**Who it is for**
- Small factories and warehouses that order from our catalogue and have no forklift driver to spare.
- Product: an autonomous mobile robot that drives under a pallet box, lifts it off its stand and carries it away.

**What it must fit**
- Pallet 1200 x 1000 mm on nine feet, 101 mm high. It may stand either way round. Clear channels run from 70 to 347 mm each side of its middle.
- The stand holds the outer feet 405 mm above the floor and leaves a passage 680 mm wide.
- Our 48 V, 35 A floor dock, with two contacts 52 mm apart.

**Load**
- 250 kg on the base's top.
- 200 kg on the lift, box included. Its centre is 460 mm above the pallet's underside and up to 100 mm ahead of the middle.

**Performance**
- 2 m/s; full-load braking distance at most 1.8 m, with all wheels on the floor.
- Turns on the spot with the box in a 1.8 m aisle.
- Crosses 20 mm sills.
- Runs 13 hours on a charge, driving and waiting.
- At most 160 kg unladen.
- One person changes the battery without removing the top.

**Safety and surroundings**
- Indoor concrete floors, IP21.
- Sees people all round; emergency stops at both ends; ISO 3691-4.
- At least 25 mm finger gap (ISO 13854) where the lift closes on the body.
- The load stays up without power.

**Business**
- 1,000 a year; factory cost at most €11,000.
- We are a sheet-metal fabricator with an electrical assembly line. There is no money for press dies, and moulds must pay back within two years.

**Design reasoning**

**What the stand and the box demand**

With its feet at 405 mm, the pallet's underside is at 506. The robot must enter below that and rise above it. Rails 111 mm high on a platform that moves from 383 to 418 put the contact at 494 lowered and 529 raised. That gives 12 mm to enter and 23 mm of lift.

Laden mass is 141 + 200 = 341 kg. Stopping from 2 m/s in 1.8 m needs 2²/(2 x 1.8) = 1.11 m/s², or 379 N at the floor.

**Layouts weighed**

| Question | Chosen | Alternative | Why it loses |
|---|---|---|---|
| Where to lift | Two rails in the channels, under the pallet's deck | Flat top under the outer feet | Must be over 694 mm wide; the passage is 680 |
| Where to drive | Two wheels on an axle near the box's middle | Axle 250 mm behind it | Swings √(850² + 500²) = 986 mm, so needs a 1.97 m aisle |
| How to stand | Drive wheel and front caster on a rocking bogie | Six wheels on a rigid frame | A 20 mm sill under the front casters lifts the drive wheels 20 x 338/604 = 11 mm |
| How to raise | One lying actuator and four cranks | Four upright screws | Of 77 mm height, a 35 mm stroke leaves 42 for nut and bearings, but only a chain or four motors keep them level |

The rails are 1250 mm long, so either way round they carry the pallet over all but 25 mm of its length at most.

**Keeping the drive wheels loaded**

Each bogie swings on a 20 mm pin, 168 mm ahead of the axle; the trailing caster touches down at 266. With the front caster on a 20 mm sill the bogie turns 2.9° against the chassis. With the drive wheel on it, it turns 5.1° the other way. The range is +3 to -5.5°, ended by rubber buffers. One degree past the front buffer the tray lands on a steel horn of the arm, so a pitching chassis stands on its front casters.

Linkage alone unloads a wheel on a twisted floor, so a spring presses each bogie down: 18 mm x 20.3 N/mm = 365 N, 90 mm behind the pivot. That is 33 Nm, or 124 N more on the tyre. With the box set 50 mm back, as the check below asks, the common centre lies 200 x 50/341 = 29 mm behind the axle. Treating all 341 kg as sprung, a pivot takes 341 x 9.81 x (338 - 29)/506/2 = 1,021 N, of which 98/266 reaches the drive wheel. With the spring that makes at least 500 N on a level floor.

**Drive and brake**

| Per wheel | Needed | Given |
|---|---|---|
| Stop | 19 Nm | 1.5 Nm brake x 15 = 22.5 Nm |
| Drive at 2 m/s | rolling drag and acceleration | 22 Nm at 191 rpm = 440 W, from a 500 W motor |
| Grip in a stop | 225 N / 500 N = 0.45 | polyurethane on dry concrete, to be tested |

Only 138 mm lie between battery tunnel and wheel. The motor, brake and encoder alone are 124 mm long and the gearbox 82, so the motor lies lengthwise behind a bevel gearbox. The axle runs in two 6005 bearings; the wheel's middle plane is only 7.5 mm outside the outer one's.

**Lift in 77 mm**

A 6 kN self-locking screw actuator pushes 30 mm levers; 40 mm cranks raise the platform. Lever and crank swing alike, so the ratio stays near 30/40: 4.5 kN before friction, against about 2.2 kN for load and platform. The cranks could move the platform by 50 mm, but the flag on the tie rod reaches 11 mm further to the rear than to the front, and so trips the lower end switch after 35. The actuator uses 26 of its 50 mm stroke. Two tie rods turn the rear shaft with the front one. Rollers run in slots under the platform, so it can neither tilt nor lift off.

Lowered, a plain rail's foot would come within 17 mm of the module's caps, and down on them if the lower end switch failed. Each rail is therefore cut away 100 x 28 mm over both ends, and a soft rubber curtain closes the opening.

**Pieces and how they are made**

| Family | Material | Process | What it asks of the shape |
|---|---|---|---|
| Chassis plates, bogie arms, platform, rails | S355, 2 to 12 mm | Laser, bend, weld (the rails are screwed on), powder-coat | Tabs and slots locate the welded plates |
| Brackets, guards, module walls | S235 sheet | Laser, bend | Simple bends |
| Deck | Aluminium 6061, 5 mm | Laser, anodise | Flat; about 10 kg lighter than steel |
| Axles, pins | C45 | Turn | Round stock, keyways |
| Axle housings | Aluminium | Turn, drill | Round |
| Wheels | Ductile iron, TPU tread | Sand-cast, turn, overmould | Grooves and pockets lock the tread |
| Covers, fascias, corners, bumpers | PC-ABS | Injection mould | 3 mm walls, draft |

There is no money for press dies, and whether a thousand a year pays back the moulds is still to be costed. The cost aim decides the corners: three are one moulding, and the fourth, with the buttons, uses the same core and cavity with other slides. It also favours one actuator over four.

**Seeing, stopping, charging**

Two 275° safety scanners at opposite corners look out through the waist and cover all sides. Two depth cameras watch ahead. Scanners and stop buttons act through a safety controller on two contactors in series and on the brakes.

Also bought are drive units, casters, bearings, seals, computer, router, motor controller and battery. Copper pads under the nose meet the dock; a socket behind the rear cover takes a cable charger.

Motor, brake and encoder leads are tied to the tray 76 mm behind the bogie's pivot and run on to the drive unit with some slack, so they follow its swing. Rubber strip lines the cable ways through the tray.

Against drips, wipers close the 3 mm gap round the platform, collars stand 14 mm above the deck round its cable windows, and the module's floor drains outside the body.

**Building and opening it**

1. Weld and coat the chassis.
2. Hang the contactors and the safety controller in their bays. Build the bogies on the bench, clamp them up against their springs and pin them; add the casters.
3. Fit the other electrics, corners and fascias.
4. Slide in the battery and wire the base; fit deck and covers.
5. Bolt on the module housing, then build the lift, platform and rails.

For a battery change, two knobs free the rear cover and two screws the bar behind the battery. The 13 kg pack slides out rearward.

**Check against the brief**

- Passage 680 mm: met, 580 over the bumpers. Channels: met, the rails stand 118 to 260 mm from the middle. Lift at the stand: 23 mm, less the droop of a full pallet's outer feet, which is to be measured. Entry there: to be tried, as the finger gap leaves only 12 mm for it.
- 250 kg on the base: to be load-tested with at least 252, as the module, about 52 kg, and its load come to that.
- 200 kg on the lift: met on force. I estimate about 55 MPa in bending and 40 in torsion at the rail's cut-away, against a yield of 355; to be load-tested.
- 2 m/s: met at rated speed, 191 rpm x 0.628 m = 2.0 m/s; to be tested on a low battery. Braking: 450 N / 341 kg = 1.32 m/s², or 1.52 m once the brakes hold. The 0.28 m left is 0.14 s at 2 m/s; the delay from signal to full torque must be shown to stay below that.
- All wheels down in a stop: met by calculation, to be tested. With the box centred over the axle and its load 100 mm ahead, I expect the rear casters to lift at about 1.4 m/s², while the brakes' 1.32 and some 0.2 of rolling drag make 1.5. The robot's computer is therefore set to stop it 50 mm further in under the box: that takes 200 x 9.81 x 0.05 = 98 Nm off the tipping moment, while the missing 0.1 m/s² adds at most 341 x 0.1 x (0.529 + 0.46) = 34. The other 64 allow the brakes 14% over nominal torque; their tolerance must be known before release. It is to be tested together with the grip, as it takes load off the drive wheels. Should the casters lift all the same, the horns catch the chassis. With the load centred the casters should stay down; to be tested.
- Aisle: met, 2 x √(650² + 500²) = 1,640 mm with the box set back.
- 20 mm sill: bogie travel and 25 mm ground clearance suffice if it is met square on; crossing to be tested. Met at a slant, one front caster climbs first, and its bogie can turn past 3° and squeeze the buffer. The sill must be taken rolling, as a start against the edge needs a friction of at least 60/80 = 0.75.
- 13 hours: to be tested; 1,717 Wh allows 132 W on average.
- 48 V, 35 A dock: met on contacts and leads; the pads' middles are 52 mm apart and the charging leads are sized for 35 A. The 47.7 V battery needs up to 54 V, which has yet to be confirmed for the dock.
- Mass: met, 141 kg. Battery change: met.
- IP21 and ISO 3691-4: to be tested. All-round view and stops at both ends: provided.
- Finger gap: met at the rails, about 45 mm; not yet shown under a box that is lowered fully away from a stand, where 27 is drawn. The 27 is to be measured under a full box, as a sag of more than 2 mm between the rails would bring it below 25; the lower end switch can be moved in its slot, but each millimetre gained there is lost for entry. If entry can spare none, the caps must sit lower. With the cranks' whole 50 mm its middle feet would come to 12 mm above the caps. The lower end switch therefore stops the lift 15 mm higher, which makes the 12 mm 27 and leaves 27 - 15 = 12 mm to enter, to be tried under a full box, whose pallet sags. On the stand the feet stay 39 above. If that switch failed, 28 mm would remain at the rails, but only 10 under the feet. That stays open: stops 15 mm high under the track plates would keep 25, but aren't in the model yet.
- Load held without power: by the self-locking screw, against 2.2 x 40/30 = 2.9 kN; its maker must confirm that it holds through jolts.
- €11,000 and the moulds' payback: not costed. Laser-cut plate, shared moulds, one actuator and two scanners serve it.

design.py (build123d, millimetres) builds the pieces and their assembly, and ends with product, the parts list, where each made piece names the folder of its shop programs. Its other words: bodies: what moves as one, the first standing still; joins: how the copies of a body hold; joints: a tree, each at 0 in the pose drawn; stops: copies that meet at the end of a range; loops: pins that close a linkage; couples: gears, screws, belts and cables; rolls: how it runs on the floor; springs: their two ends; order: each copy with the way it comes from, and how far; show: about six seconds of the product at work; along: threaded on before the wire is fixed; carries: the load of its use; yearly: how many are made in a year; spec: the ratings, loads, sizes and flows of such a product; drives: what moves each axis; tools: tool points with their payload; harnesses: wires and cables with their ends, holds and runs, cut to length. Part 1 of 4:

FILE: design.py
"""Autonomous mobile robot for 250 kg with a rail lift and its pallet box. x is the robot's right, y its way forward."""

import functools
import math

from build123d import *


CUT = Mode.SUBTRACT
SIDES, HANDS = (1, -1), ("right", "left")
UP, DOWN, AHEAD, BACK, RIGHT, LEFT = (0, 0, 1), (0, 0, -1), (0, 1, 0), (0, -1, 0), (1, 0, 0), (-1, 0, 0)
CLEAR = {3: 3.4, 4: 4.5, 5: 5.5, 6: 6.6, 8: 9}  # ISO 273 clearance holes
CLINCH = {4: (5.4, 7.9), 5: (6.4, 8.7)}  # self-clinching nuts: hole, body
PITCH = {3: 0.5, 4: 0.7, 5: 0.8, 6: 1, 8: 1.25, 10: 1.5, 12: 1.75}

# Body
HALF_W, HALF_L, CORNER_R = 280, 390, 48
CORNER_X, CORNER_Y = HALF_W - CORNER_R, HALF_L - CORNER_R
APRON_Z, KNEE_Z, SKIRT_Z, LEDGE_Z, FASCIA_Z, BUMPER_Z = 40, 86, 130, 175, 217, 277
DECK_TOP, DECK_T = 300, 5
DECK_Z = DECK_TOP - DECK_T
WALL, SEAM, DRAFT, EDGE_DRAFT = 3, 0.4, 1, 0.6
SLOPE, EDGE_SLOPE = math.tan(math.radians(DRAFT)), math.tan(math.radians(EDGE_DRAFT))
LEG = 120  # straight length of a corner housing on each side
BUMPER_OUT, BUMPER_R = 10, 6
# Recessed middle panels: half width at the mouth, depth, half width of the floor at the apron's foot, its growth per mm of height
RECESS = {"side": (CORNER_Y - LEG, 16, 176, 0.14), "rear": (CORNER_X - LEG, 16, 72, 0.1), "front": (CORNER_X - LEG, 30, 50, 0.1)}
# The waist's wall from the middle outward (along the cover, depth), and the depth of the ledge
WAIST = {"side": [(120, 53), (262, 97), (275, 160)], "rear": [(123, 70), (222, 160)], "front": [(123, 70), (222, 160)]}
LEDGE = {"side": 114, "rear": 100, "front": 100}
# Cover fasteners: place along the cover, pocket diameter, depth of the seat
FASTENER, FASTENER_Z = {"side": (182, 13, 85), "rear": (102, 31, 74), "front": (102, 13, 74)}, 199
FASCIA_FIX = {"side": (150, 29), "rear": (70, 29), "front": (50, 43)}  # screw along the panel, depth
FASCIA_LIP, TRAY_INSET, FASCIA_REST = 7, 7, {"side": 125, "rear": 45, "front": 30}
CORNER_FIX = [(34, -105), (24, 24), (-105, 34)]
BUMPER_FIX = [(33, -95), (-95, 33)]
CAMERA_SLOT, CAMERA_FLARE = ((65, 86), (73, 148), 12), 0.2  # it widens outward, by so much a side for each mm
CHIN = (12, 54)  # the foot of the front recess slopes out: how far, and down to what height
LAMP_W, LAMP_H, LAMP_R, LAMP_Z, LAMP_AT = 42, 21, 6, 237, 83
SCOOP = (-33, 57, 20, 38)  # proximity sensor's window, from the lamp's middle
PANEL_Z, PANEL_AT, PANEL_T = (226, 275), 29, 3
BUTTONS = [(-20, 237), (0, 237), (20, 237), (0, 260)]
LAMP_BOARD, LAMP_BOARD_AT, LAMP_BOSS, SENSOR_UP = (68, -10, 40), 18, (30, 10), 33
SENSOR_AT, SENSOR_TILT = (10, 34), 40  # it looks down at the floor beside the corner
STATUS_BOARD, STATUS_FIX, STATUS_X, STATUS_Y = (220, 30), [(-70, 10.5), (70, 10.5)], 236, 330
DIFFUSER_W, DIFFUSER_T, PCB = 12, 2, 1.6

# Chassis
PLATE, SHEET, THIN = 4, 3, 2
FLOOR_Z, TRAY_Z = 25, 220
FLOOR_TOP, TRAY_TOP = FLOOR_Z + PLATE, TRAY_Z + PLATE
TAB_L, SHORT_TAB, TAB_H, TAB_PLAY, SPIGOT_D = 20, 10, 3, 0.2, 8
TUNNEL_TABS, WELL_TAB, CHEEK_TAB, BULKHEAD_TABS, SILL_TABS, PANEL_TABS = (-210, 130), (165, 252), 150, (70, 165), (-150, 150), (-14, 14)
BATTERY, BATTERY_REAR, BATTERY_EARS = (78, 545, 187), -310, (88, 10, 30)
BATTERY_PAD, PAD_SQUEEZE = (20, 3), 0.6
BATTERY_FRONT = BATTERY_REAR + BATTERY[1] + BATTERY_PAD[1] - PAD_SQUEEZE
TUNNEL_X, BAR_X, BAR_Z = 41, 62, (FLOOR_TOP + TRAY_Z) / 2
WELL_X, WELL_Y, WELL_R, WELL_Z, WELL_SHOULDER = 77, 191, 40, 42, 169
REST_Z, REST_GAP = SKIRT_Z + 10, 1  # a cover that is knocked lands on the chassis
LUG_T, CHEEK_X = 6, (120, 186)
LOAD_POSTS = [(x, y) for y in (-196, 196) for x in (188, -188)]  # the module's bolts stand between the cranks and the lift frame, open from above
DECK_POSTS = [(s * x, y) for x, y in ((95, -300), (205, 0), (95, 300)) for s in SIDES]
POST_H, LOAD_POST, DECK_POST = DECK_Z - TRAY_TOP, (25, 8, 18), (14, 5, 12)  # diameter, thread, its depth
DECK_WINDOW = (130, 160, 40, 100)
GUARD_X, GUARD_FIX = 228, (212, 51)
SPLASH_AT, SPLASH_W, SPLASH_NECK = (196, -107, 60), 92, 52

# Running gear
WHEEL_D, WHEEL_W, TRACK, TREAD = 200, 38, 403, 8
AXLE_Z = WHEEL_D / 2
CASTER_D, CASTER_W, CASTER_H, TRAIL = 125, 32, 150, 38
CASTER_X, CASTER_REAR, CASTER_FRONT = 188, -300, 304
CASTER_HOLES = [(x, y) for x in (-30, 30) for y in (-25, 25)]
PAD_T, PAD_SLOT = 10, 10.3
PIVOT_Y, PIVOT_D, PIVOT_TUBE, BUSH_D, BUSH_FLANGE = 168, 20, 34, 23, 1.5
PIVOT_SPAN, CHEEK_Y = CHEEK_X[1] - CHEEK_X[0] - LUG_T, 110
TUBE_L, TUBE_COLLAR = PIVOT_SPAN - 2 * BUSH_FLANGE - 0.6, 40
TUBE_X = CHEEK_X[0] + LUG_T + (PIVOT_SPAN - TUBE_L) / 2
BOGIE_RANGE = (-5.5, 3)
HORN_Y, HORN_STOP = (260, 278), 4  # a degree past the front buffer the tray lands on the arm's horn, and so stands on the front caster
ARM_X, ARM_T, PILOT_D, DRIVE_PCD = 136, 12, 60, 80
DRIVE_HOLES = [(DRIVE_PCD / 2 * math.cos(a), DRIVE_PCD / 2 * math.sin(a)) for a in (math.radians(45 + 90 * k) for k in range(4))]
BUFFER_D, BUFFER_H, BUFFER_STUD, BUFFER_Y = 20, 20, 18, (30, 236)
SPRING_D, SPRING_WIRE, SPRING_COILS, SPRING_FREE, SPRING_L = 34, 4.5, 8, 90, 72
SEAT_FLANGE, SEAT_BOSS, SEAT_CONE, SEAT_THREAD = (35, 4), (24, 8), (18, 15), (5, 10)  # a spring's seat: diameter and height of each step
SPRING_Y, SPRING_FLOOR, SPRING_NOTCH = 78, TRAY_Z - SPRING_L - 2 * SEAT_FLANGE[1], (44, 64)  # the arm's notch, wide at its floor and its mouth
GEAR_BOX, GEAR_W, GEAR_BOSS, GEAR_TIE, MOTOR_X, RATIO = 90, 82, 56, (66, -23), 95, 15
SHAFT_D, KEY_W, KEY_H, KEY_SEAT, KEY_TOP = 25, 8, 7, 8.5, 15.8  # DIN 6885 key 8 x 7
BEARING_D, BEARING_W, BEARING_X, COLLAR_D, SEAL_W = 47, 12, 176, 30, 7  # 6005
HUB_X, HUB_L, AXLE_X = 209, 40, (61, 248.5)
AXLE_KEYS = [(110, 40), (228.5, 36)]  # middle, length
AXLE_WASHER_T = 4

# Electrics on the chassis
SCANNER_AT, SCANNER_R, SCANNER_BACK, SCANNER_Z = (205, 315), 53, 49, (179, 213, 263)
SCANNER_FIX, SCANNER_FOOT = (30, 250), (-70, 28)
CAMERA_AT, CAMERA_TURN, CAMERA_LEAN, CAMERA_HOLES, NOSE_Y = (83.5, 339.5, 117), 29, 8.5, (-22.5, 22.5), 317
COMPUTER, COMPUTER_Z, COMPUTER_FIX, NOSE_FOOT = (116, 46, 112), 116, [(x, z) for x in (-30, 30) for z in (-30, 30)], (65, 333)
NOSE_LEG, NOSE_ARCH = 20, (47, 63)
CHARGE_Y, CHARGE_X, CHARGE_PAD, CHARGE_BLOCK = 276, 26, (28, 46, 6), (124, 66, 16)
CHARGE_FIX, CHARGE_STUDS = [(x, y) for x in (-54, 54) for y in (-24, 24)], (-12, 12)
CHARGE_TONGUE, CHARGE_RAMP = (90, 88), (22, 30)  # the dock's contacts ride on acetal alone: its width and reach ahead of the pads' middle; run and angle of its ramp
INLET_AT, INLET_BODY, INLET_FIX = (-60, -300, 196), (12, 20, 14), [(0, -15), (0, 15)]  # the cable charger's socket, behind the rear cover
CHARGE_POCKET, CHARGE_TOP = CHARGE_PAD[2] - PLATE, FLOOR_TOP + CHARGE_BLOCK[2]
CONTACT_D, CONTACT_L, LUG = 10, CHARGE_BLOCK[2] - CHARGE_POCKET, 1  # a sleeve takes the current from the pad to the ring lug
BAY_X, BAY_Z = (174, 220), (75, 115)  # screws of the contactors and the safety controller
SWITCH_AT = (182, 312, 198)
POWER_BOARD, POWER_AT, POWER_FIX = (200, 130), (0, -65), [(x, y) for x in (-94, 0, 94) for y in (-59, 59)]
STANDOFF_H = 8
CONTROLLER, CONTROLLER_AT, CONTROLLER_FIX = (180, 80, 32), (0, 195), [(x, y) for x in (-96, 96) for y in (-33, 33)]
ROUTER, ROUTER_AT, ROUTER_FIX = (74, 70, 28), (-172, -62), [(0, -41), (0, 41)]
SPEAKER_AT, SPEAKER_FIX = (170, -60), [(0, -31), (0, 31)]
FUSE, FUSE_AT, FUSE_FIX, FUSE_WINDOW = (56, 42, 34), (0, -262), [(0, -27), (0, 27)], (50, 36)
MAXI, MAXI_DROP = (29.2, 8.9, 21.6), 6  # body of an ISO 8820-3 type E fuse, whose blades are 12.7 longer
ISOLATOR, ISOLATOR_AT, ISOLATOR_FIX, ISOLATOR_DROP = (46, 46, 18), (-132, -242), [(-29, 0), (29, 0)], 52
INTERFACE, INTERFACE_AT, INTERFACE_FIX = (34, 44, 50), (135, 148), [(0, -28), (0, 28)]
FUSE_STUDS, ISOLATOR_STUDS, STUD_L = [(15, 0), (-15, 0)], [(0, -15), (0, 15)], 10
TIE_H, TIE_HOLE = 4, 6

# Lift module
MODULE_T, MODULE_TOP, STROKE = 4, 366, 50
LIFT_TRAVEL = 35  # the lower end switch cuts the cranks' stroke short, and so keeps ISO 13854's finger gap under a pallet's middle feet
MODULE_Z = DECK_TOP + MODULE_T
END_PANEL_X, END_PANEL_LAP, STOP_Z, STOP_DISC = 105, 14, 334, 60
ANTENNA_AT, SERVICE_FIX = (-82, 316), [(x, z) for x in (46, 84) for z in (319, 349)]
EDGE_BAR, EDGE_FIX = (25, 8), (-300, -100, 100, 300)
PLATFORM_X, PLATFORM_Y, PLATFORM_TOP, PLATFORM_H = 252, 345, 418, 62
RAIL_L, RAIL_H, RAIL_IN, RAIL_ROOT, RAIL_LEAN, RAIL_OUT = 1250, 111, 118, 212, 7, 260
RELIEF_L, RELIEF_H, RELIEF_R = 100, 28, 10  # the lowered rail keeps ISO 13854's finger gap round each end of the module
CURTAIN = (96, 50, 1)  # the rubber that hangs in a relief
GRIP_STRIP, GRIP_X = (25, 1220, 2), 245.5
CRANK_R, LEVER_R, CRANK_T, LEVER_X, CRANK_X, HUB_R = 40, 30, 15, 12.5, 163, 18
CRANK_Y, CRANK_Z = (214, -286), 346
CRANK_UP = math.degrees(math.asin(STROKE / 2 / CRANK_R))
ROLLER_OUT = CRANK_R * math.cos(math.radians(CRANK_UP))
PIN_OUT, PIN_DOWN = LEVER_R * math.sin(math.radians(CRANK_UP)), LEVER_R * math.cos(math.radians(CRANK_UP))
ROLLER_D, ROLLER_W, ROLLER_Z, PIN_D = 22, 12, CRANK_Z + STROKE / 2, 12  # KR 22
TIE_T, EYE_D, EYE_WASHER, SHOULDER_L = 8, 10, 1.6, 10
EYE_BORE, LEVER_BORE, EYE_PRESS = 12, 14, 0.02  # H7 seats of the ISO 3547 bushes in tie rods and levers
TIE_X, TIE_Y = CRANK_X - (SHOULDER_L + EYE_WASHER + TIE_T) / 2, sum(CRANK_Y) / 2
TRACK_X, TRACK_T, TRACK_Y, RAIL_FIX = 186, 15, (250, -250), (-32, 32)
ROLLER_GAP = TRACK_X - CRANK_X - CRANK_T
FRAME_TUBE, FRAME_Y, CROSS_TUBE, CROSS_Y = (20, 40, 2), 336, (20, 20, 2), 324
DOWEL, DOWEL_IN = (6, 20), 12  # ISO 2338
FRAME_TOP = PLATFORM_TOP - THIN
FRAME_X, FRAME_Z = TRACK_X + TRACK_T + FRAME_TUBE[0] / 2, FRAME_TOP - FRAME_TUBE[1] / 2
BLOCK_X, STRINGER_X, BLOCK_T, BLOCK_BORE, FOOT_H = 129, 32, 15, 28, 10
ANCHOR_Y, ANCHOR_Z = -200, 339  # the actuator's rear pin
BLOCK_FIX, STRINGER_FIX = (-30, 30), ANCHOR_Y - CRANK_Y[0] - 28
ACTUATOR_L = math.hypot(CRANK_Y[0] + PIN_OUT - ANCHOR_Y, CRANK_Z - PIN_DOWN - ANCHOR_Z)
ACTUATOR_TILT = math.degrees(math.asin((CRANK_Z - PIN_DOWN - ANCHOR_Z) / ACTUATOR_L))
GUIDE, GUIDE_PLAY, GUIDE_FIX = (25, 40, 60), 0.4, (-10, 10)
GUIDES = [(sx * (PLATFORM_X - THIN - GUIDE_PLAY - GUIDE[0] / 2), sy * (PLATFORM_Y - PLATE - GUIDE_PLAY - GUIDE[1] / 2)) for sy in SIDES for sx in SIDES]
LIFT_BOARD, LIFT_AT, LIFT_FIX = (90, 160), (97, -135), [(x, y) for x in (-39, 39) for y in (-74, 74)]
FLAG_Y, FLAG_W, LIMIT_X, LIMIT_Z, LIMIT_FIX = 50, 14, 140, 338, [(123, -12), (123, 12)]
LIMIT_OUT = PIN_OUT + FLAG_W / 2  # the flag's leading edge reaches a switch at each end of the lift's travel
FLAG_TAIL = (STROKE - LIFT_TRAVEL) * LEVER_R / CRANK_R  # the flag is so much longer to the rear, and trips the lower switch early
LOAD_SENSORS, LOAD_SENSOR_FIX = [(100, 270), (100, -235)], (-15, 15)
SENSOR_HOLE, ACCESS_HOLE, PLUG_RIM = 11, 14, 1.5  # in the platform, over the load sensors and the module's bolts
RIM_GAP, WIPER_BITE = 3, 0.5  # round the platform
KERB_L, KERB_H, KERB_WALL, KERB_FLANGE = 64, 14, 2, 6  # the collar in a deck window
DRAIN_W, DRAIN_IN, SIDE_DRAINS = 20, 8, (-80, 80)  # they end so far inside the module's edge, where it overhangs the deck's recesses

# Load
PALLET, FOOT_HIGH, SLEEVE, SLEEVE_TOP = (1200, 1000, 100), 101, (1150, 950, 10), 1410
PALLET_Z, PALLET_DECK = PLATFORM_TOP + RAIL_H, 45
BOX_Y = -50  # the robot stops with its axle ahead of the box's middle, so that a stop doesn't lift the rear casters
LABEL_POCKET, LABEL_AT, LABEL_RIM = (230, 160, 4), (300, 655), 10  # takes an A5 card


# Features that the pieces share. Each acts on the part that is being built.

def outline(points):
    """A sketch through (u, v) or (u, v, corner radius)."""
    if sum(a[0] * b[1] - b[0] * a[1] for a, b in zip(points, [*points[1:], points[0]])) < 0:
        points = points[::-1]
    with BuildSketch() as sketch:
        Polygon(*[p[:2] for p in points], align=None)
        for p in points:
            if len(p) > 2 and p[2]:
                fillet(sketch.vertices().sort_by_distance((p[0], p[1], 0))[0], p[2])
    return sketch.sketch


def prism(points, plane, depth, mode=Mode.ADD):
    extrude(plane * outline(points), amount=depth, dir=plane.z_dir, mode=mode)


def taper(points, plane, far_points, depth, mode=Mode.ADD):
    loft([plane * outline(points), plane.offset(depth) * outline(far_points)], ruled=True, mode=mode)


def oblong(u0, u1, v0, v1, r=0):
    return [(u0, v0, r), (u1, v0, r), (u1, v1, r), (u0, v1, r)]


def centred(w, h, r=0, at=(0, 0)):
    return oblong(at[0] - w / 2, at[0] + w / 2, at[1] - h / 2, at[1] + h / 2, r)


def both_ways(half):
    """A half outline at u > 0, and its mirror image."""
    return [*half, *[(-p[0], *p[1:]) for p in half[::-1]]]


def block(x0, x1, y0, y1, z0, z1, mode=Mode.ADD, r=0):
    prism(oblong(x0, x1, y0, y1, r), level(z0), z1 - z0, mode)


def rounds(d, points, plane, depth, mode=Mode.ADD):
    with BuildSketch(plane) as sketch:
        with Locations(*points):
            Circle(d / 2)
    extrude(sketch.sketch, amount=depth, dir=plane.z_dir, mode=mode)


def holes(d, points, plane, depth):
    rounds(d, points, plane, depth, CUT)


def slot(a, b, width, plane, depth, mode=CUT):
    with BuildSketch(plane) as sketch:
        SlotCenterPoint(((a[0] + b[0]) / 2, (a[1] + b[1]) / 2), b, width)
    extrude(sketch.sketch, amount=depth, dir=plane.z_dir, mode=mode)


def turned(profile, at=Location(), mode=Mode.ADD, arc=360):
    """A profile of (radius, height) revolved about the z axis of a place."""
    revolve(at * (Plane.XZ * outline(profile)), Axis.Z.located(at), arc, mode=mode)


def countersinks(d, points, top, depth, way=UP):
    """For ISO 10642 heads."""
    rim, hole = 1.12 * d, CLEAR[d] / 2
    for x, y in points:
        turned([(0, 0), (rim, 0), (hole, hole - rim), (hole, -depth), (0, -depth)], toward((x, y, top), way), CUT)


def beside(points, by, closed=False):
    """The line that runs to the left of a line through points."""
    moved = []
    for k, p in enumerate(points):
        legs = [(points[k - 1], p)] * (closed or k > 0) + [(p, points[(k + 1) % len(points)])] * (closed or k < len(points) - 1)
        normals = [Vector(a[1] - b[1], b[0] - a[0]).normalized() for a, b in legs]
        shift = (normals[0] + normals[-1]) * (by / (1 + normals[0].dot(normals[-1])))
        moved.append((p[0] + shift.X, p[1] + shift.Y, *p[2:]))
    return moved


def bent(path, t, r):
    """The section of a sheet that lies to the left of a path, with inside radius r."""
    other = beside(path, t)
    lefts = [(b[0] - a[0]) * (c[1] - b[1]) > (b[1] - a[1]) * (c[0] - b[0]) for a, b, c in zip(path, path[1:], path[2:])]
    near = [(*p, r + t * left) for p, left in zip(path[1:], lefts)]
    far = [(*p, r + t * (not left)) for p, left in zip(other[1:], lefts)]
    return [path[0], *near, path[-1], other[-1], *far[::-1], other[0]]


def level(z):
    """Sketch in x and y, depth along +z."""
    return Plane.XY.offset(z)


def across(y):
    """Sketch in x and z, depth along -y."""
    return Plane.XZ.offset(-y)


def along(x):
    """Sketch in y and z, depth along +x."""
    return Plane.YZ.offset(x)


def toward(point, way, x_dir=None):
    """The place at a point whose z axis looks that way."""
    return Location(Plane(point, x_dir=x_dir, z_dir=way))


def spot(place, *point):
    return [round(v, 3) for v in (place * Pos(*point)).position]


def heading(place, *way):
    return [round(v, 5) for v in (place * Pos(*way)).position - place.position]


def mirrored(shape):
    with BuildPart() as part:
        add(shape)
        mirror(about=Plane.YZ, mode=Mode.REPLACE)
    return part.part


ORIGIN = [(0, 0)]


# Covers. Their x runs along the robot's side, y is the depth behind its face, z the height above the floor.

def crease(kind, z):
    """Half the width of a recess's floor at a height."""
    return RECESS[kind][2] + RECESS[kind][3] * (z - APRON_Z)


def cut_recess(kind, wall, z0, z1):
    mouth, depth = RECESS[kind][:2]
    sections = []
    for z in (z0, z1):
        run = mouth - crease(kind, z)
        wider = wall * math.tan(math.atan2(depth, run) / 2)
        sections.append(both_ways([(mouth + wider + run / depth, wall - 1), (mouth + wider - run, depth + wall)]))
    taper(sections[0], level(z0), sections[1], z1 - z0, CUT)


def plan(z):
    """The body's outline from above at a height, with its four recesses."""
    def notch(kind):
        return [(crease(kind, z), RECESS[kind][1]), (RECESS[kind][0], 0)]
    side = [(HALF_W - d, u) for u, d in notch("side")]
    half = [*[(u, d - HALF_L) for u, d in notch("rear")], (HALF_W, -HALF_L, CORNER_R), *[(x, -y) for x, y in side[::-1]],
            *side, (HALF_W, HALF_L, CORNER_R), *[(u, HALF_L - d) for u, d in notch("front")[::-1]]]
    return both_ways(half)


@functools.cache
def cover_skin(kind, wall):
    """All that lies behind a lower cover's outer face, or behind its inner face."""
    far = 200
    at, pocket, seat = FASTENER[kind]
    with BuildPart() as part:
        # skirt band and ledge
        prism([(wall, -20), (far, -20), (far, LEDGE_Z - wall + far * SLOPE), (wall, LEDGE_Z - wall + wall * SLOPE)], along(-400), 800)
        if kind != "side":
            prism(both_ways([(HALF_W - wall, wall, CORNER_R - wall), (HALF_W - wall, far)]), level(-20), 300, Mode.INTERSECT)
        cut_recess(kind, wall, -21, LEDGE_Z + 5)
        if kind == "front":
            (mouth, floor), (proud, low) = RECESS[kind][:2], CHIN
            face = [(floor + proud, 2 * KNEE_Z - low), (floor - proud, low), (floor - proud, -20)]
            prism([*beside(face, wall), (far, -20)], along(-mouth), 2 * mouth)
        # waist
        waist = beside(both_ways(WAIST[kind][::-1])[::-1], wall)
        prism(waist, level(SKIRT_Z), 150)
        for s in SIDES:
            r = pocket / 2 + wall
            turned([(0, 0), (r, 0), (r + 35 * SLOPE, 35), (0, 35)], toward((s * at, seat + wall, FASTENER_Z), BACK), CUT)
            if kind != "front":  # the apron's edges turn inward
                sections = [[(s * u, z) for u, z in ((crease(kind, -30) + out, -30), (crease(kind, top) + out, top), (RECESS[kind][0] + 10, top), (RECESS[kind][0] + 10, -30))]
                            for out, top in ((-9 - 1.1 * wall, KNEE_Z + wall + 8), (9 - 0.6 * wall, KNEE_Z + wall - 10))]
                taper(sections[0], across(-2), sections[1], -36 - wall, CUT)
    return part.part


@functools.cache
def cover_body(kind):
    """A lower cover before it is hollowed."""
    mouth = RECESS[kind][0]
    end = CORNER_Y - SEAM if kind == "side" else HALF_W + 10
    margin, under_scanner = 27 if kind == "front" else 7, SCANNER_Z[1] - 2
    step = 236 if kind == "side" else 126
    top = [(end, under_scanner), (step + 8, under_scanner), (step, FASCIA_Z - 4)]
    rim = both_ways([(crease(kind, APRON_Z) + margin, APRON_Z), (crease(kind, KNEE_Z) + margin, KNEE_Z), (mouth + 1, SKIRT_Z), (end, SKIRT_Z), *top])
    with BuildPart() as part:
        add(cover_skin(kind, 0))
        taper(rim, across(-1), beside(rim, -130 * EDGE_SLOPE, closed=True), -130, Mode.INTERSECT)
        holes(CLEAR[5], [(s * FASTENER[kind][0], FASTENER_Z) for s in SIDES], across(FASTENER[kind][2] + 5), 6)
        if kind == "front":
            low, high, width = CAMERA_SLOT
            for s in SIDES:
                middle, back = (s * (low[0] + high[0]) / 2, (low[1] + high[1]) / 2), RECESS[kind][1] + WALL + 1
                with BuildSketch(across(back)) as throat:
                    SlotCenterPoint(middle, (s * high[0], high[1]), width)
                with BuildSketch(across(0)) as flare:
                    SlotCenterPoint(middle, (s * high[0], high[1]), width + 2 * CAMERA_FLARE * back)
                loft([throat.sketch, flare.sketch], ruled=True, mode=CUT)
    return part.part


@functools.cache
def cover_room(kind):
    """What lies behind a lower cover."""
    with BuildPart() as part:
        add(cover_skin(kind, WALL))
        if kind == "side":
            block(-400, 400, LEDGE[kind], 200, -20, 280)
        else:
            inner, joint = HALF_W - LEDGE["side"] - 1, CORNER_R - 2 * SEAM
            prism(both_ways([(inner - 2, LEDGE[kind]), (inner, joint - 1.2), (400, joint + 1.2), (400, 200)]), level(-20), 300)
    return part.part


def hollowed(body, room):
    with BuildPart() as part:
        add(body)
        add(room, mode=CUT)
    return part.part


def make_side_cover():
    return hollowed(cover_body("side"), cover_room("side"))


def make_rear_cover():
    return hollowed(cover_body("rear"), cover_room("rear"))


def make_front_cover():
    return hollowed(cover_body("front"), cover_room("front"))


@functools.cache
def fascia_body(kind):
    end = RECESS[kind][0] - 2 * SEAM
    rim = oblong(-end, end, FASCIA_Z + (FASCIA_FIX[kind][1] + 3) * EDGE_SLOPE, DECK_Z - 1)
    with BuildPart() as part:
        taper(rim, across(0), beside(rim, -60 * EDGE_SLOPE, closed=True), -60)
        cut_recess(kind, 0, FASCIA_Z - 5, DECK_TOP)
    return part.part


@functools.cache
def fascia_room(kind):
    """Behind the wall and above the flange that lies under the tray."""
    mouth, depth = RECESS[kind][:2]
    back = FASCIA_FIX[kind][1] + FASCIA_LIP
    with BuildPart() as part:
        seat = depth + 2 * WALL
        prism([(WALL, TRAY_Z + (seat - WALL) * EDGE_SLOPE), (100, TRAY_Z - (100 - seat) * EDGE_SLOPE), (100, 340), (WALL, 340)], along(-mouth - 50), 2 * mouth + 100)
        cut_recess(kind, WALL, FASCIA_Z - 5, DECK_TOP)
        block(-mouth - 50, mouth + 50, back, 100, 170, 340)
    return part.part


def fascia(kind):
    with BuildPart() as part:
        add(hollowed(fascia_body(kind), fascia_room(kind)))
        holes(CLEAR[4], [(s * FASCIA_FIX[kind][0], FASCIA_FIX[kind][1]) for s in SIDES], level(FASCIA_Z - 1), 5)
    return part.part


def make_side_fascia():
    return fascia("side")


def make_rear_fascia():
    return fascia("rear")


def make_front_fascia():
    return fascia("front")


# Corner pieces stand about the middle of the corner's radius, and look toward +x and +y.

def round_corner(section, leg, mode=Mode.ADD):
    """A section (distance from the corner's middle, height) led along one leg, round the corner and along the other."""
    prism(section, across(0), leg, mode)
    turned(section, mode=mode, arc=90)
    prism(section, along(-leg), leg, mode)


HOUSING_TOP, SLIDE_Z = DECK_Z - WALL - SEAM, FASCIA_Z + 2


def housing_face(z):
    return CORNER_R - (HOUSING_TOP - z) * SLOPE


# The two lamps of a corner: x along the wall, y inward. The first has the corner on its +x side.
LAMP_SEATS = [Pos(housing_face(LAMP_Z), -LAMP_AT, LAMP_Z) * Rot(0, 0, 90) * Rot(DRAFT, 0, 0),
              Pos(-LAMP_AT, housing_face(LAMP_Z), LAMP_Z) * Rot(0, 0, 180) * Rot(DRAFT, 0, 0)]


@functools.cache
def housing_body(kind):
    with BuildPart() as part:
        round_corner([(20, FASCIA_Z), (housing_face(FASCIA_Z), FASCIA_Z, 2), (CORNER_R, HOUSING_TOP), (20, HOUSING_TOP)], LEG)
        short = LEG - 80 * EDGE_SLOPE
        taper(oblong(-short, 60, -short, 60), level(FASCIA_Z - 1), oblong(-LEG, 60, -LEG, 60), 80, Mode.INTERSECT)
        for seat, hand in zip(LAMP_SEATS, SIDES):
            wall = Plane(seat * across(WALL + 1).location)
            scoop = oblong(*sorted(hand * u for u in SCOOP[:2]), *SCOOP[2:], 1.5)
            for window in (centred(LAMP_W, LAMP_H, LAMP_R), scoop):
                taper(window, wall, beside(window, -0.2, closed=True), WALL + 2, CUT)
        if kind == "panel":
            block(2.5, 60, 2.5, 60, *PANEL_Z, CUT)
        else:  # the seam beside the corner is a groove
            groove = [(housing_face(SLIDE_Z) - 1, SLIDE_Z), (60, SLIDE_Z), (60, HOUSING_TOP), (CORNER_R - 1, HOUSING_TOP)]
            prism(groove, along(-2.5), 1.5, CUT)
    return part.part


@functools.cache
def housing_room():
    with BuildPart() as part:
        top, low = HOUSING_TOP + 5, FASCIA_Z - 1
        round_corner([(0, low), (27.9, low), (28, TRAY_Z), (housing_face(TRAY_Z) - WALL, TRAY_Z, 0.8), (housing_face(top) - WALL, top), (0, top)], LEG + 50)
        block(-LEG - 50, 0, -LEG - 50, 0, low, top)
    return part.part


def corner_housing(kind):
    with BuildPart() as part:
        add(hollowed(housing_body(kind), housing_room()))
        holes(CLEAR[4], CORNER_FIX, level(FASCIA_Z), WALL)
    return part.part


def make_corner_housing():
    return corner_housing("plain")


def make_panel_housing():
    return corner_housing("panel")


@functools.cache
def bumper_body():
    out, top = CORNER_R + BUMPER_OUT, DECK_TOP - 1
    with BuildPart() as part:
        round_corner([(25.6, BUMPER_Z), (out, BUMPER_Z), (out - 0.4, top, BUMPER_R), (CORNER_R + 0.6, top), (CORNER_R + SEAM, DECK_Z), (26, DECK_Z)], LEG)
        nose = [(70, -LEG + 20), (70, 70), (-LEG + 20, 70), (-LEG + SEAM, CORNER_R + 3), (-LEG + SEAM, -LEG + SEAM), (CORNER_R + 3, -LEG + SEAM)]
        taper(nose, level(BUMPER_Z - 1), beside(nose, 25 * SLOPE, closed=True), 25, Mode.INTERSECT)
        holes(CLEAR[4], BUMPER_FIX, level(BUMPER_Z), 30)
    return part.part


@functools.cache
def bumper_room():
    inner, under = CORNER_R + BUMPER_OUT - WALL, DECK_Z - WALL
    with BuildPart() as part:
        round_corner([(20, BUMPER_Z - 1), (inner, BUMPER_Z - 1), (inner - 0.4, DECK_Z, 1.2), (CORNER_R + 3.2, DECK_Z, 1.2), (CORNER_R + 3, under), (21, under)], LEG + 10)
        nose = [(70, -LEG + 24), (70, 70), (-LEG + 24, 70), (-LEG - 6, CORNER_R - 7), (-LEG - 6, -LEG - 6), (CORNER_R - 7, -LEG - 6)]
        taper(nose, level(BUMPER_Z - 2), beside(nose, 25 * SLOPE, closed=True), 25, Mode.INTERSECT)
        round_corner([(21, BUMPER_Z - 1), (CORNER_R + 0.6, BUMPER_Z - 1), (CORNER_R + 0.3, under), (22, under)], LEG + 5)
    return part.part


def make_bumper():
    return hollowed(bumper_body(), bumper_room())


LENS_EAR, LENS_FLANGE, HOLDER_T = 3, 1.2, 2
HOLDER_RIM = (SCOOP[0] - 2.8, SCOOP[1] + 6, -13.3, SCOOP[3] + 8)
SENSOR_FACE = Plane(Pos(0, *SENSOR_AT) * Rot(90 + SENSOR_TILT, 0, 0))


def make_lens():
    with BuildPart() as part:
        taper(centred(LAMP_W - 0.3, LAMP_H - 0.3, LAMP_R), across(WALL), centred(LAMP_W - 0.5, LAMP_H - 0.5, LAMP_R - 0.1), WALL)
        prism(centred(LAMP_W + 2 * LENS_EAR, LAMP_H - 0.3, LAMP_R), across(WALL + LENS_FLANGE), LENS_FLANGE)
    return part.part


def holder_skin(wall):
    """All behind the lamp holder's face: the seat of the lens and the sensor's scoop are sunk into it."""
    u0, u1, v0, v1 = SCOOP
    with BuildPart() as part:
        block(-80, 100, WALL + wall, 60, -60, 80)
        seat = centred(LAMP_W + 2 * LENS_EAR + 0.3 + 2 * wall, LAMP_H + 2 * wall, LAMP_R + wall)
        prism(seat, across(WALL + wall + LENS_FLANGE), LENS_FLANGE, CUT)
        taper(oblong(u0 - wall, u1 + wall, v0 - wall / 2, v1 + wall), across(WALL + wall), oblong(u0 + 2 - wall, u1 - 5 + wall, v0 + 7 - wall / 2, v1 - 0.4 + wall), -10, CUT)
        prism(oblong(-80, 100, -12, 9), SENSOR_FACE.offset(-wall), -15)
    return part.part


@functools.cache
def holder_body():
    with BuildPart() as part:
        add(holder_skin(0))
        prism(oblong(*HOLDER_RIM, 2), across(30), 30, Mode.INTERSECT)
        prism(centred(LAMP_W - 4, LAMP_H - 4, LAMP_R - 2), across(10), 10, CUT)
        prism(centred(10, 5, 1, (0, SENSOR_AT[1] + 0.5)), across(20), 15, CUT)
    return part.part


@functools.cache
def holder_room():
    with BuildPart() as part:
        add(holder_skin(HOLDER_T))
        for s in SIDES:
            root = WALL + HOLDER_T
            turned([(0, root), (3.2, root), (3, LAMP_BOARD_AT), (1.15, LAMP_BOARD_AT), (1.03, root + 0.3), (0, root + 0.3)], toward((s * LAMP_BOSS[0], 0, LAMP_BOSS[1]), AHEAD), CUT)
    return part.part


def make_lamp_holder_right():
    return hollowed(holder_body(), holder_room())


def make_lamp_holder_left():
    return mirrored(make_lamp_holder_right())


def diffuser_section():
    half, drop = DIFFUSER_W / 2, -PLATE - DIFFUSER_T
    return bent(both_ways([(STATUS_BOARD[1] / 2, 0), (half, 0), (half, drop)])[::-1], DIFFUSER_T, 0.8)


def make_diffuser():
    with BuildPart() as part:
        prism(diffuser_section(), along(-STATUS_BOARD[0] / 2), STATUS_BOARD[0])
        holes(CLEAR[3], STATUS_FIX, level(0), DIFFUSER_T)
    return part.part


# Front right, front left, rear left, rear right
CORNERS = [Pos(sx * CORNER_X, sy * CORNER_Y) * Rot(0, 0, 90 * k) for k, (sx, sy) in enumerate(((1, 1), (-1, 1), (-1, -1), (1, -1)))]
# Rear, right, front, left
FACES = [Pos(0, -HALF_L), Pos(HALF_W, 0) * Rot(0, 0, 90), Pos(0, HALF_L) * Rot(0, 0, 180), Pos(-HALF_W, 0) * Rot(0, 0, 270)]
FACE_KINDS = ["rear", "side", "front", "side"]
BUMPER_HOLES = [tuple(spot(c, *p)[:2]) for c in CORNERS for p in BUMPER_FIX]
CORNER_HOLES = [tuple(spot(c, *p)[:2]) for c in CORNERS for p in CORNER_FIX]
FASCIA_HOLES = [tuple(spot(f, s * FASCIA_FIX[k][0], FASCIA_FIX[k][1])[:2]) for f, k in zip(FACES, FACE_KINDS) for s in SIDES]


def make_deck():
    x, y, w, l = DECK_WINDOW
    with BuildPart() as part:
        prism(plan(DECK_Z), level(0), DECK_T)
        for s in SIDES:
            prism(centred(w, l, 6, (s * x, y)), level(0), DECK_T, CUT)
        holes(CLEAR[8], LOAD_POSTS, level(0), DECK_T)
        holes(4, BUMPER_HOLES, level(0), DECK_T)
        countersinks(5, DECK_POSTS, DECK_T, DECK_T)
    return part.part


def collar_skin(wall):
    """All inside the deck collar's outer or inner face, about the window's middle on the deck's top."""
    _, _, w, l = DECK_WINDOW
    low, lid, top = -DECK_T - 2 * wall, -0.3 - wall, KERB_H + wall
    with BuildPart() as part:
        for inset, front, high in ((0.1 + wall, l / 2, lid), (1 + wall, KERB_L - l / 2, top)):
            foot, head = [oblong(by - w / 2, w / 2 - by, by - l / 2, front - by, 6 - wall) for by in (inset, inset + (high - low) * SLOPE)]
            taper(foot, level(low), head, high - low)
    return part.part


def collar_body():
    with BuildPart() as part:
        add(collar_skin(0))
        prism(centred(*[v + 2 * KERB_FLANGE for v in DECK_WINDOW[2:]], 12), level(-DECK_T), -KERB_WALL)
    return part.part


def make_deck_collar():
    """Closes a deck window, bedded in sealant from below. The module's leads climb over its kerb, which stands above the module's floor and drains."""
    return hollowed(collar_body(), collar_skin(KERB_WALL))


# Lift module: the outside

END_PANEL_Y = HALF_L - THIN
EDGE_X = HALF_W - EDGE_BAR[0] / 2
MODULE_WALL_H = MODULE_TOP - THIN - MODULE_Z


def make_module_wall():
    with BuildPart() as part:
        prism(bent([(END_PANEL_X, -HALF_L), (HALF_W, -HALF_L), (HALF_W, HALF_L), (END_PANEL_X, HALF_L)], THIN, CORNER_R - THIN), level(0), MODULE_WALL_H)
        block(HALF_W - 5, HALF_W + 1, 2 - CORNER_Y, CORNER_Y - 2, MODULE_TOP - EDGE_BAR[1] - MODULE_Z, MODULE_WALL_H, CUT)
    return part.part


def end_panel(rear):
    """Its outer face lies at y = 0 and looks toward -y."""
    with BuildPart() as part:
        block(-END_PANEL_X - END_PANEL_LAP, END_PANEL_X + END_PANEL_LAP, 0, THIN, MODULE_Z, MODULE_Z + MODULE_WALL_H)
        holes(22.3, [(0, STOP_Z)], across(THIN), THIN)  # IEC 60947-5-1
        if rear:
            holes(6.5, [ANTENNA_AT], across(THIN), THIN)  # SMA bulkhead
            holes(CLEAR[3], SERVICE_FIX, across(THIN), THIN)
    return part.part


def make_rear_panel():
    return end_panel(True)


def make_front_panel():
    return end_panel(False)


def make_module_cap():
    inner = HALF_W - EDGE_BAR[0]
    with BuildPart() as part:
        prism(both_ways([(inner, PLATFORM_Y + RIM_GAP), (inner, CORNER_Y - 2), (HALF_W, CORNER_Y - 2), (HALF_W, HALF_L, CORNER_R)]), level(0), THIN)
    return part.part


def make_edge_bar():
    w, t = EDGE_BAR
    with BuildPart() as part:
        prism(centred(w, 2 * CORNER_Y - 5), level(0), t)
        countersinks(4, [(0, y) for y in EDGE_FIX], t, t)
    return part.part


RAIL_HOLES = [(TRACK_X + TRACK_T / 2, y + dy) for y in TRACK_Y for dy in RAIL_FIX]
RAIL_DOWELS = [(TRACK_X + TRACK_T / 2, y) for y in TRACK_Y]
PLATFORM_BEND, RAIL_BEND, RAIL_CORNER = 3, 6, 12
RELIEF_Y = (PLATFORM_Y + RIM_GAP + HALF_L) / 2  # over the middle of a cap
RELIEFS = [Pos(RAIL_ROOT, s * RELIEF_Y) * Rot(0, RAIL_LEAN, 0) for s in SIDES]  # at the foot of the web's outer face, with z up the web


def make_platform():
    x, h = PLATFORM_X, PLATFORM_H
    with BuildPart() as part:
        prism(bent([(x, -h), (x, 0), (-x, 0), (-x, -h)], THIN, PLATFORM_BEND), across(PLATFORM_Y), 2 * PLATFORM_Y)
        holes(CLEAR[6], [(s * u, v) for u, v in RAIL_HOLES + RAIL_DOWELS for s in SIDES], level(-THIN), THIN)
        holes(SENSOR_HOLE, LOAD_SENSORS, level(-THIN), THIN)
        holes(ACCESS_HOLE, LOAD_POSTS, level(-THIN), THIN)
    return part.part


def make_platform_end():
    """Closes the platform and is its cross member; the stop button's cable passes under its notch."""
    x = PLATFORM_X - THIN
    with BuildPart() as part:
        prism(both_ways([(x, -PLATFORM_H), (x, -THIN, PLATFORM_BEND)]), level(0), PLATE)
        prism(oblong(-100, 20, -PLATFORM_H - 10, 6 - PLATFORM_H, 5), level(0), PLATE, CUT)
    return part.part


def make_rail():
    top = RAIL_H - GRIP_STRIP[2] - SHEET
    knee = RAIL_ROOT + top * math.tan(math.radians(RAIL_LEAN))
    with BuildPart() as part:
        prism(bent([(RAIL_IN, 0), (RAIL_ROOT, 0), (knee, top), (RAIL_OUT, top)], SHEET, RAIL_BEND), across(RAIL_L / 2), RAIL_L)
        for place in RELIEFS:
            prism(centred(RELIEF_L, 2 * RELIEF_H, RELIEF_R), Plane(place * along(SHEET).location), -RAIL_ROOT, CUT)
        fillet(part.edges().filter_by(Axis.Z).filter_by(lambda e: round(e.center().X) in (RAIL_IN, RAIL_OUT)), RAIL_CORNER)
        holes(CLEAR[6], RAIL_HOLES + RAIL_DOWELS, level(0), SHEET)
        holes(ACCESS_HOLE + 2 * PLUG_RIM + 1, LOAD_POSTS[::2], level(0), SHEET)
    return part.part


def rail_curtain():
    """Bonded inside the web, it closes a relief and folds aside on a finger."""
    l, h, t = CURTAIN
    with BuildPart() as part:
        block(-SHEET - t, -SHEET, -l / 2, l / 2, SHEET, SHEET + h)
    return part.part


def side_wiper():
    """Sticks to an edge bar, and its lip rides on the platform's skirt."""
    back, lip, foot, half = PLATFORM_X + RIM_GAP, PLATFORM_X - WIPER_BITE, -EDGE_BAR[1], PLATFORM_Y + RIM_GAP
    with BuildPart() as part:
        prism([(back, foot), (back - 1, foot), (lip, foot + 4), (lip, foot + 5), (back - 1, foot + 1.6), (back - 1, foot + 7), (back, foot + 7)], across(half), 2 * half)
    return part.part


def end_wiper():
    """Sticks under a cap, and its edge rides on the platform's end."""
    half = PLATFORM_X - WIPER_BITE
    with BuildPart() as part:
        block(-half, half, PLATFORM_Y - WIPER_BITE, PLATFORM_Y - WIPER_BITE + 15, -THIN - 1, -THIN)
    return part.part


def access_plug():
    r = ACCESS_HOLE / 2
    return revolved([(0, 1.5), (r + PLUG_RIM, 1.5, 1), (r + PLUG_RIM, 0), (r, 0), (r, -THIN), (r + 0.7, -THIN), (r - 0.5, -THIN - 2), (r - 2, -THIN - 2), (r - 2, 0), (0, 0)])


def sensor_window():
    r = SENSOR_HOLE / 2
    return revolved([(0, 1), (r + 2 * PLUG_RIM, 1, 0.6), (r + 2 * PLUG_RIM, 0), (r - 0.1, 0), (r - 0.1, -THIN), (0, -THIN)])


def grip_strip():
    """Keeps the pallet from sliding in a stop."""
    with BuildPart() as part:
        prism(centred(*GRIP_STRIP[:2]), level(0), -GRIP_STRIP[2])
    return part.part


def make_pallet():
    w, l, h = PALLET
    with BuildPart() as part:
        taper(centred(w - 24, l - 24, 20), level(0), centred(w, l, 20), 60)
        prism(centred(w, l, 20), level(60), h - 60)
        prism(centred(SLEEVE[0] + 4, SLEEVE[1] + 4, 10), level(PALLET_DECK), h, CUT)
        prism(both_ways([(300, h - 15), (480, h), (480, h + 5)]), across(l), 2 * l, CUT)
        prism(both_ways([(220, h - 15), (380, h), (380, h + 5)]), along(-w), 2 * w, CUT)
        for x, wide in ((-474, 226), (0, 136), (474, 226)):
            for y in (-417, 0, 417):
                taper(centred(wide, 140, 20, (x, y)), level(0), centred(wide - 12, 128, 18, (x, y)), -FOOT_HIGH)
                taper(centred(wide - 70, 80, 12, (x, y)), level(PALLET_DECK), centred(wide - 80, 70, 12, (x, y)), 10 - FOOT_HIGH - PALLET_DECK, CUT)
    return part.part

def make_sleeve():
    w, l, t = SLEEVE
    high = SLEEVE_TOP - PALLET_Z - PALLET_DECK
    rim = both_ways([(w / 2 - 16, -l / 2), (w / 2, 16 - l / 2), (w / 2, l / 2 - 16), (w / 2 - 16, l / 2)])
    with BuildPart() as part:
        prism([(*p, 8) for p in rim], level(0), high)
        prism(beside(rim, t, closed=True), level(0), high, CUT)
        for s in SIDES:  # folding creases
            prism([(s * (w / 2 + 1), -12), (s * (w / 2 - 6), 0), (s * (w / 2 + 1), 12)], level(0), high, CUT)
        # label pocket, open at the top
        wide, tall, proud = LABEL_POCKET
        prism(centred(wide, tall, 6, LABEL_AT), along(-w / 2), -proud)
        prism(centred(wide - 2 * LABEL_RIM, tall, at=(LABEL_AT[0], LABEL_AT[1] + LABEL_RIM)), along(-w / 2), -proud / 2, CUT)
        prism(centred(wide - 4 * LABEL_RIM, tall - 4 * LABEL_RIM, 6, LABEL_AT), along(-w / 2), -proud, CUT)
    return part.part


# Chassis. Tabs and spigots locate its pieces, which are then stitch-welded (MAG).

HALVES = [Location(), Rot(0, 0, 180)]
SCANNERS = [h * Pos(-SCANNER_AT[0], SCANNER_AT[1]) * Rot(0, 0, 135) for h in HALVES]  # front left, rear right
STATUS_LIGHTS = [Rot(0, 0, 90 * k) * Pos(0, -(STATUS_X if k % 2 else STATUS_Y), TRAY_TOP) for k in range(4)]
PANEL = CORNERS[2] * Rot(0, 0, 135) * Pos(0, -PANEL_AT)
SWITCH_BRACKETS = [h * Pos(-SWITCH_AT[0], -SWITCH_AT[1]) for h in HALVES]  # rear left, front right
SWITCH_FOOT = [(-10, -12), (15, -12)]


def about(at, points):
    return [(at[0] + x, at[1] + y) for x, y in points]


def placed(places, points):
    return [tuple(spot(place, *p)[:2]) for place in places for p in points]


def tabs(middles, edge, way, plane, t, length=TAB_L):
    """They stand on a plate's edge at v = edge, toward +v or -v."""
    for u in middles:
        prism(centred(length, TAB_H, at=(u, edge + way * TAB_H / 2)), plane, t)


def tab_slots(w, l, points, plane=Plane.XY):
    for at in points:
        prism(centred(w + TAB_PLAY, l + TAB_PLAY, at=at), plane, PLATE, CUT)


def both_sides(points):
    return [(s * x, y) for x, y in points for s in SIDES]


def tie_holes(copy):
    holes(TIE_HOLE, placed([place for host, place in MOUNTS.values() if host == copy], ORIGIN), level(0), PLATE)


SILL_X, REST_FOOT = 217, 7
TUNNEL_SLOTS = both_sides([(TUNNEL_X + SHEET / 2, y) for y in TUNNEL_TABS])
INTERFACES = [(s * INTERFACE_AT[0], INTERFACE_AT[1]) for s in SIDES]
UNIT_HOLES = [*about(CONTROLLER_AT, CONTROLLER_FIX), *about(ROUTER_AT, ROUTER_FIX), *about(SPEAKER_AT, SPEAKER_FIX), *about(FUSE_AT, FUSE_FIX),
              *about(ISOLATOR_AT, ISOLATOR_FIX), *[p for at in INTERFACES for p in about(at, INTERFACE_FIX)]]
SCANNER_HOLES = placed(SCANNERS, [(SCANNER_FOOT[0], s * SCANNER_FOOT[1]) for s in SIDES])
BUFFER_HOLES = [(s * (ARM_X + ARM_T / 2), y) for s in SIDES for y in BUFFER_Y]
SPRING_HOLES = both_sides([(ARM_X + ARM_T / 2, SPRING_Y)])
# Cable ways through the tray: middle, width, length
MOTOR_WAYS = [((s * 78, 41), 60, 76) for s in SIDES]
BAY_WAYS = [((s * 164, -148), 36, 64) for s in SIDES]
NOSE_WAY = ((0, 276), 130, 62)
ARM_WAY = oblong(ARM_X - 5, ARM_X + ARM_T + 5, 0, 184, 8)  # where a bogie's arm passes a cross wall
GROMMETS, GROMMET_D = [(60, -282), (-SWITCH_AT[0], 52 - SWITCH_AT[1]), (SWITCH_AT[0], SWITCH_AT[1] - 52)], 26
BATTERY_RISER, SAFETY_RISER = (GROMMETS[0][1], 198), (168, 178)  # tie mounts on the tunnel wall and the rear well
INLET_TIES = [(y, 207) for y in (-235, -135, -35)]


def scanner_outline(grow):
    r = SCANNER_R + grow
    with BuildSketch() as sketch:
        Circle(r)
        Rectangle(r, 2 * r, align=(Align.MAX, Align.CENTER), mode=CUT)
        add(outline([(0, -r), (0, r), (-SCANNER_BACK - grow, r, 8), (-SCANNER_BACK - grow, -r, 8)]))
    return sketch.sketch


def make_tray():
    with BuildPart() as part:
        prism(centred(2 * (HALF_W - TRAY_INSET), 2 * (HALF_L - TRAY_INSET), CORNER_R - TRAY_INSET), level(0), PLATE)
        for face, kind, light in zip(FACES, FACE_KINDS, STATUS_LIGHTS):
            prism(centred(2 * RECESS[kind][0] + 2, 2 * (RECESS[kind][1] + TRAY_INSET), 4), Plane(face), PLATE, CUT)
            prism(centred(STATUS_BOARD[0] + 2, DIFFUSER_W + 2, 1), Plane(light * Pos(0, 0, -TRAY_TOP)), PLATE, CUT)
        for place in SCANNERS:
            extrude(place * scanner_outline(0.8), amount=PLATE, dir=UP, mode=CUT)
        for at, w, l in (*MOTOR_WAYS, *BAY_WAYS, NOSE_WAY):
            prism(centred(w, l, 12, at), level(0), PLATE, CUT)
        holes(GROMMET_D, GROMMETS, level(0), PLATE)
        holes(7, about(SPEAKER_AT, [(x, y) for x in (-12, 0, 12) for y in (-12, 0, 12)]), level(0), PLATE)
        holes(3, placed(STATUS_LIGHTS, STATUS_FIX) + about(POWER_AT, POWER_FIX), level(0), PLATE)
        holes(4, CORNER_HOLES + FASCIA_HOLES + UNIT_HOLES + SCANNER_HOLES, level(0), PLATE)
        holes(CLEAR[4], placed(SWITCH_BRACKETS, SWITCH_FOOT), level(0), PLATE)
        prism(centred(ISOLATOR[0] + 1, ISOLATOR[1] + 24, 3, (ISOLATOR_AT[0], ISOLATOR_AT[1] - 11)), level(0), PLATE, CUT)
        prism(centred(*FUSE_WINDOW, 6, FUSE_AT), level(0), PLATE, CUT)
        holes(CLEAR[6], BUFFER_HOLES, level(0), PLATE)
        holes(SEAT_THREAD[0], SPRING_HOLES, level(0), PLATE)
        tie_holes("Tray-1")
        holes(SPIGOT_D + TAB_PLAY, LOAD_POSTS + DECK_POSTS, level(0), PLATE)
        tab_slots(SHEET, TAB_L, TUNNEL_SLOTS + both_sides([(SILL_X + SHEET / 2, y) for y in SILL_TABS]))
        tab_slots(TAB_L, PLATE, both_sides([(WELL_TAB[0], s * (WELL_Y + PLATE / 2)) for s in SIDES]))
        tab_slots(PLATE, TAB_L, both_sides([(WELL_X + PLATE / 2, s * WELL_TAB[1]) for s in SIDES]))
        tab_slots(LUG_T, TAB_L, both_sides([(x + LUG_T / 2, CHEEK_TAB) for x in CHEEK_X]))
        tab_slots(TAB_L, LUG_T, both_sides([(x, CHEEK_Y - LUG_T / 2) for x in BULKHEAD_TABS]))
        tab_slots(TAB_L, SHEET, both_sides([(SPLASH_AT[0], SPLASH_AT[1] - THIN / 2)]))
        tab_slots(SHORT_TAB, PLATE, [(INLET_AT[0], INLET_AT[1] + PLATE / 2)])
        tab_slots(SHORT_TAB, PANEL_T, [(x, PANEL_T / 2) for x in PANEL_TABS], Plane(PANEL))
        for lug in COVER_LUGS:
            tab_slots(SHORT_TAB, LUG_T, [(0, LUG_T / 2)], Plane(lug * across(PLATE - FASTENER_Z).location))
        for face, kind in zip(FACES, FACE_KINDS):
            tab_slots(LUG_T, REST_FOOT, both_sides([(FASCIA_REST[kind], RECESS[kind][1] + TRAY_INSET + REST_FOOT / 2)]), Plane(face))
    return part.part


def make_floor_plate():
    spine, wide = TUNNEL_X + SHEET + 5, WELL_X + PLATE + 2
    with BuildPart() as part:
        prism(both_ways([(spine, -335, 4), (wide, -304, 4), (wide, -222, 20), (spine, -160, 60), (spine, 160, 60), (wide, 222, 20), (wide, 342, 8)]), level(0), PLATE)
        prism(beside(charge_outlines()[1], -0.5, closed=True), Plane(Pos(0, CHARGE_Y)), PLATE, CUT)  # the fork for the charge block's tongue
        holes(4, about((0, CHARGE_Y), CHARGE_FIX), level(0), PLATE)
        countersinks(4, both_sides([NOSE_FOOT]), 0, PLATE, DOWN)
        tab_slots(SHEET, TAB_L, TUNNEL_SLOTS)
    return part.part


def make_tunnel_wall():
    """The right wall, about its half height; the left one is the same piece turned over."""
    high, root = TRAY_Z - FLOOR_TOP, BATTERY_REAR + 13
    with BuildPart() as part:
        block(TUNNEL_X, TUNNEL_X + SHEET, root, BATTERY_FRONT + SHEET, -high / 2, high / 2)
        prism(bent([(TUNNEL_X, root), (TUNNEL_X, BATTERY_REAR), (BAR_X + 12, BATTERY_REAR)], SHEET, 2 * SHEET), level(-15), 30)
        for y in (-200, -80, 40, 170):
            prism(centred(76, 96, 30, (y, 0)), along(TUNNEL_X), SHEET, CUT)
        holes(CLINCH[5][0], [(BAR_X, 0)], across(BATTERY_REAR + SHEET), SHEET)
        holes(TIE_HOLE, [(BATTERY_RISER[0], BATTERY_RISER[1] - BAR_Z), *[(y, BAR_Z - z) for y, z in INLET_TIES]], along(TUNNEL_X), SHEET)
        for s in SIDES:
            tabs(TUNNEL_TABS, s * high / 2, s, along(TUNNEL_X), SHEET)
        tab_slots(SHEET, TAB_L, [(BATTERY_FRONT + SHEET / 2, 0)], along(TUNNEL_X))
    return part.part


def make_battery_stop():
    with BuildPart() as part:
        prism(centred(2 * TUNNEL_X, 60), level(0), SHEET)
        prism(centred(2 * (TUNNEL_X + TAB_H), TAB_L), level(0), SHEET)
        holes(TIE_HOLE, ORIGIN, level(0), SHEET)
    return part.part


def make_battery_bar():
    with BuildPart() as part:
        prism(centred(2 * BAR_X + 20, 24, 5), level(0), PLATE)
        holes(CLEAR[5], [(s * BAR_X, 0) for s in SIDES], level(0), PLATE)
    return part.part


def wheel_well(front):
    """The wall round a caster, as it stands at +x and +y. Its noses back the covers."""
    reach, outer, waist_x, waist_y = 318 if front else 348, 248, CHEEK_X[1] + LUG_T, 308
    side_rest, rear_rest = (half - RECESS[kind][1] - WALL - REST_GAP for half, kind in ((HALF_W, "side"), (HALF_L, "rear")))
    wall = across(WELL_Y + PLATE)
    with BuildPart() as part:
        prism(bent([(WELL_X, reach), (WELL_X, WELL_Y), (outer, WELL_Y)], PLATE, WELL_R), level(FLOOR_TOP), TRAY_Z - FLOOR_TOP)
        prism(oblong(0, WELL_Y + PLATE + WELL_R + 10, 0, WELL_Z, 8), along(0), 300, CUT)
        prism(oblong(waist_x, 300, WELL_SHOULDER, 260, 18), wall, PLATE, CUT)
        prism(oblong(waist_y, 400, WELL_SHOULDER, 260, 18), along(WELL_X), PLATE, CUT)
        prism(oblong(outer - 10, side_rest, REST_Z, WELL_SHOULDER, 5), wall, PLATE)
        holes(CLEAR[4], [GUARD_FIX], wall, PLATE)
        tabs(WELL_TAB[:1], TRAY_Z, 1, wall, PLATE)
        tabs(WELL_TAB[1:], TRAY_Z, 1, along(WELL_X), PLATE)
        if front:  # the bogie arm passes through
            prism(ARM_WAY, wall, PLATE, CUT)
        else:
            prism([(300, 0), (300, WELL_Z), (reach, KNEE_Z), (reach, 0)], along(WELL_X), PLATE, CUT)
            prism(oblong(reach - 10, rear_rest, REST_Z, WELL_SHOULDER, 5), along(WELL_X), PLATE)
            holes(CLEAR[4], [(x, z) for x in BAY_X for z in BAY_Z], wall, PLATE)
            holes(TIE_HOLE, [SAFETY_RISER], wall, PLATE)
            tab_slots(TAB_L, PAD_T, [(CASTER_X, CASTER_H + PAD_T / 2)], wall)
    return part.part


def make_well_front_right():
    return wheel_well(True)


def make_well_front_left():
    return mirrored(wheel_well(True))


def make_well_rear_left():
    return wheel_well(False)


def make_well_rear_right():
    return mirrored(wheel_well(False))


def make_caster_shelf():
    x, y = WELL_X + PLATE - CASTER_X, -WELL_Y - PLATE - CASTER_REAR
    with BuildPart() as part:
        prism([(x, y, WELL_R), (x, -5), (-42, -37, 10), (42, -37, 10), (42, y)], level(0), PAD_T)
        tabs([0], y, 1, level(0), PAD_T)
        holes(8, CASTER_HOLES, level(0), PAD_T)
    return part.part


def make_pivot_cheek():
    """Sketched in the robot's y and z."""
    with BuildPart() as part:
        prism([(CHEEK_Y, AXLE_Z - 24, 18), (WELL_Y, AXLE_Z - 24), (WELL_Y, TRAY_Z), (CHEEK_Y, TRAY_Z)], level(0), LUG_T)
        tabs([CHEEK_TAB], TRAY_Z, 1, level(0), LUG_T)
        holes(PIVOT_D, [(PIVOT_Y, AXLE_Z)], level(0), LUG_T)
        holes(5, [(FASTENER["side"][0], FASTENER_Z)], level(0), LUG_T)
    return part.part
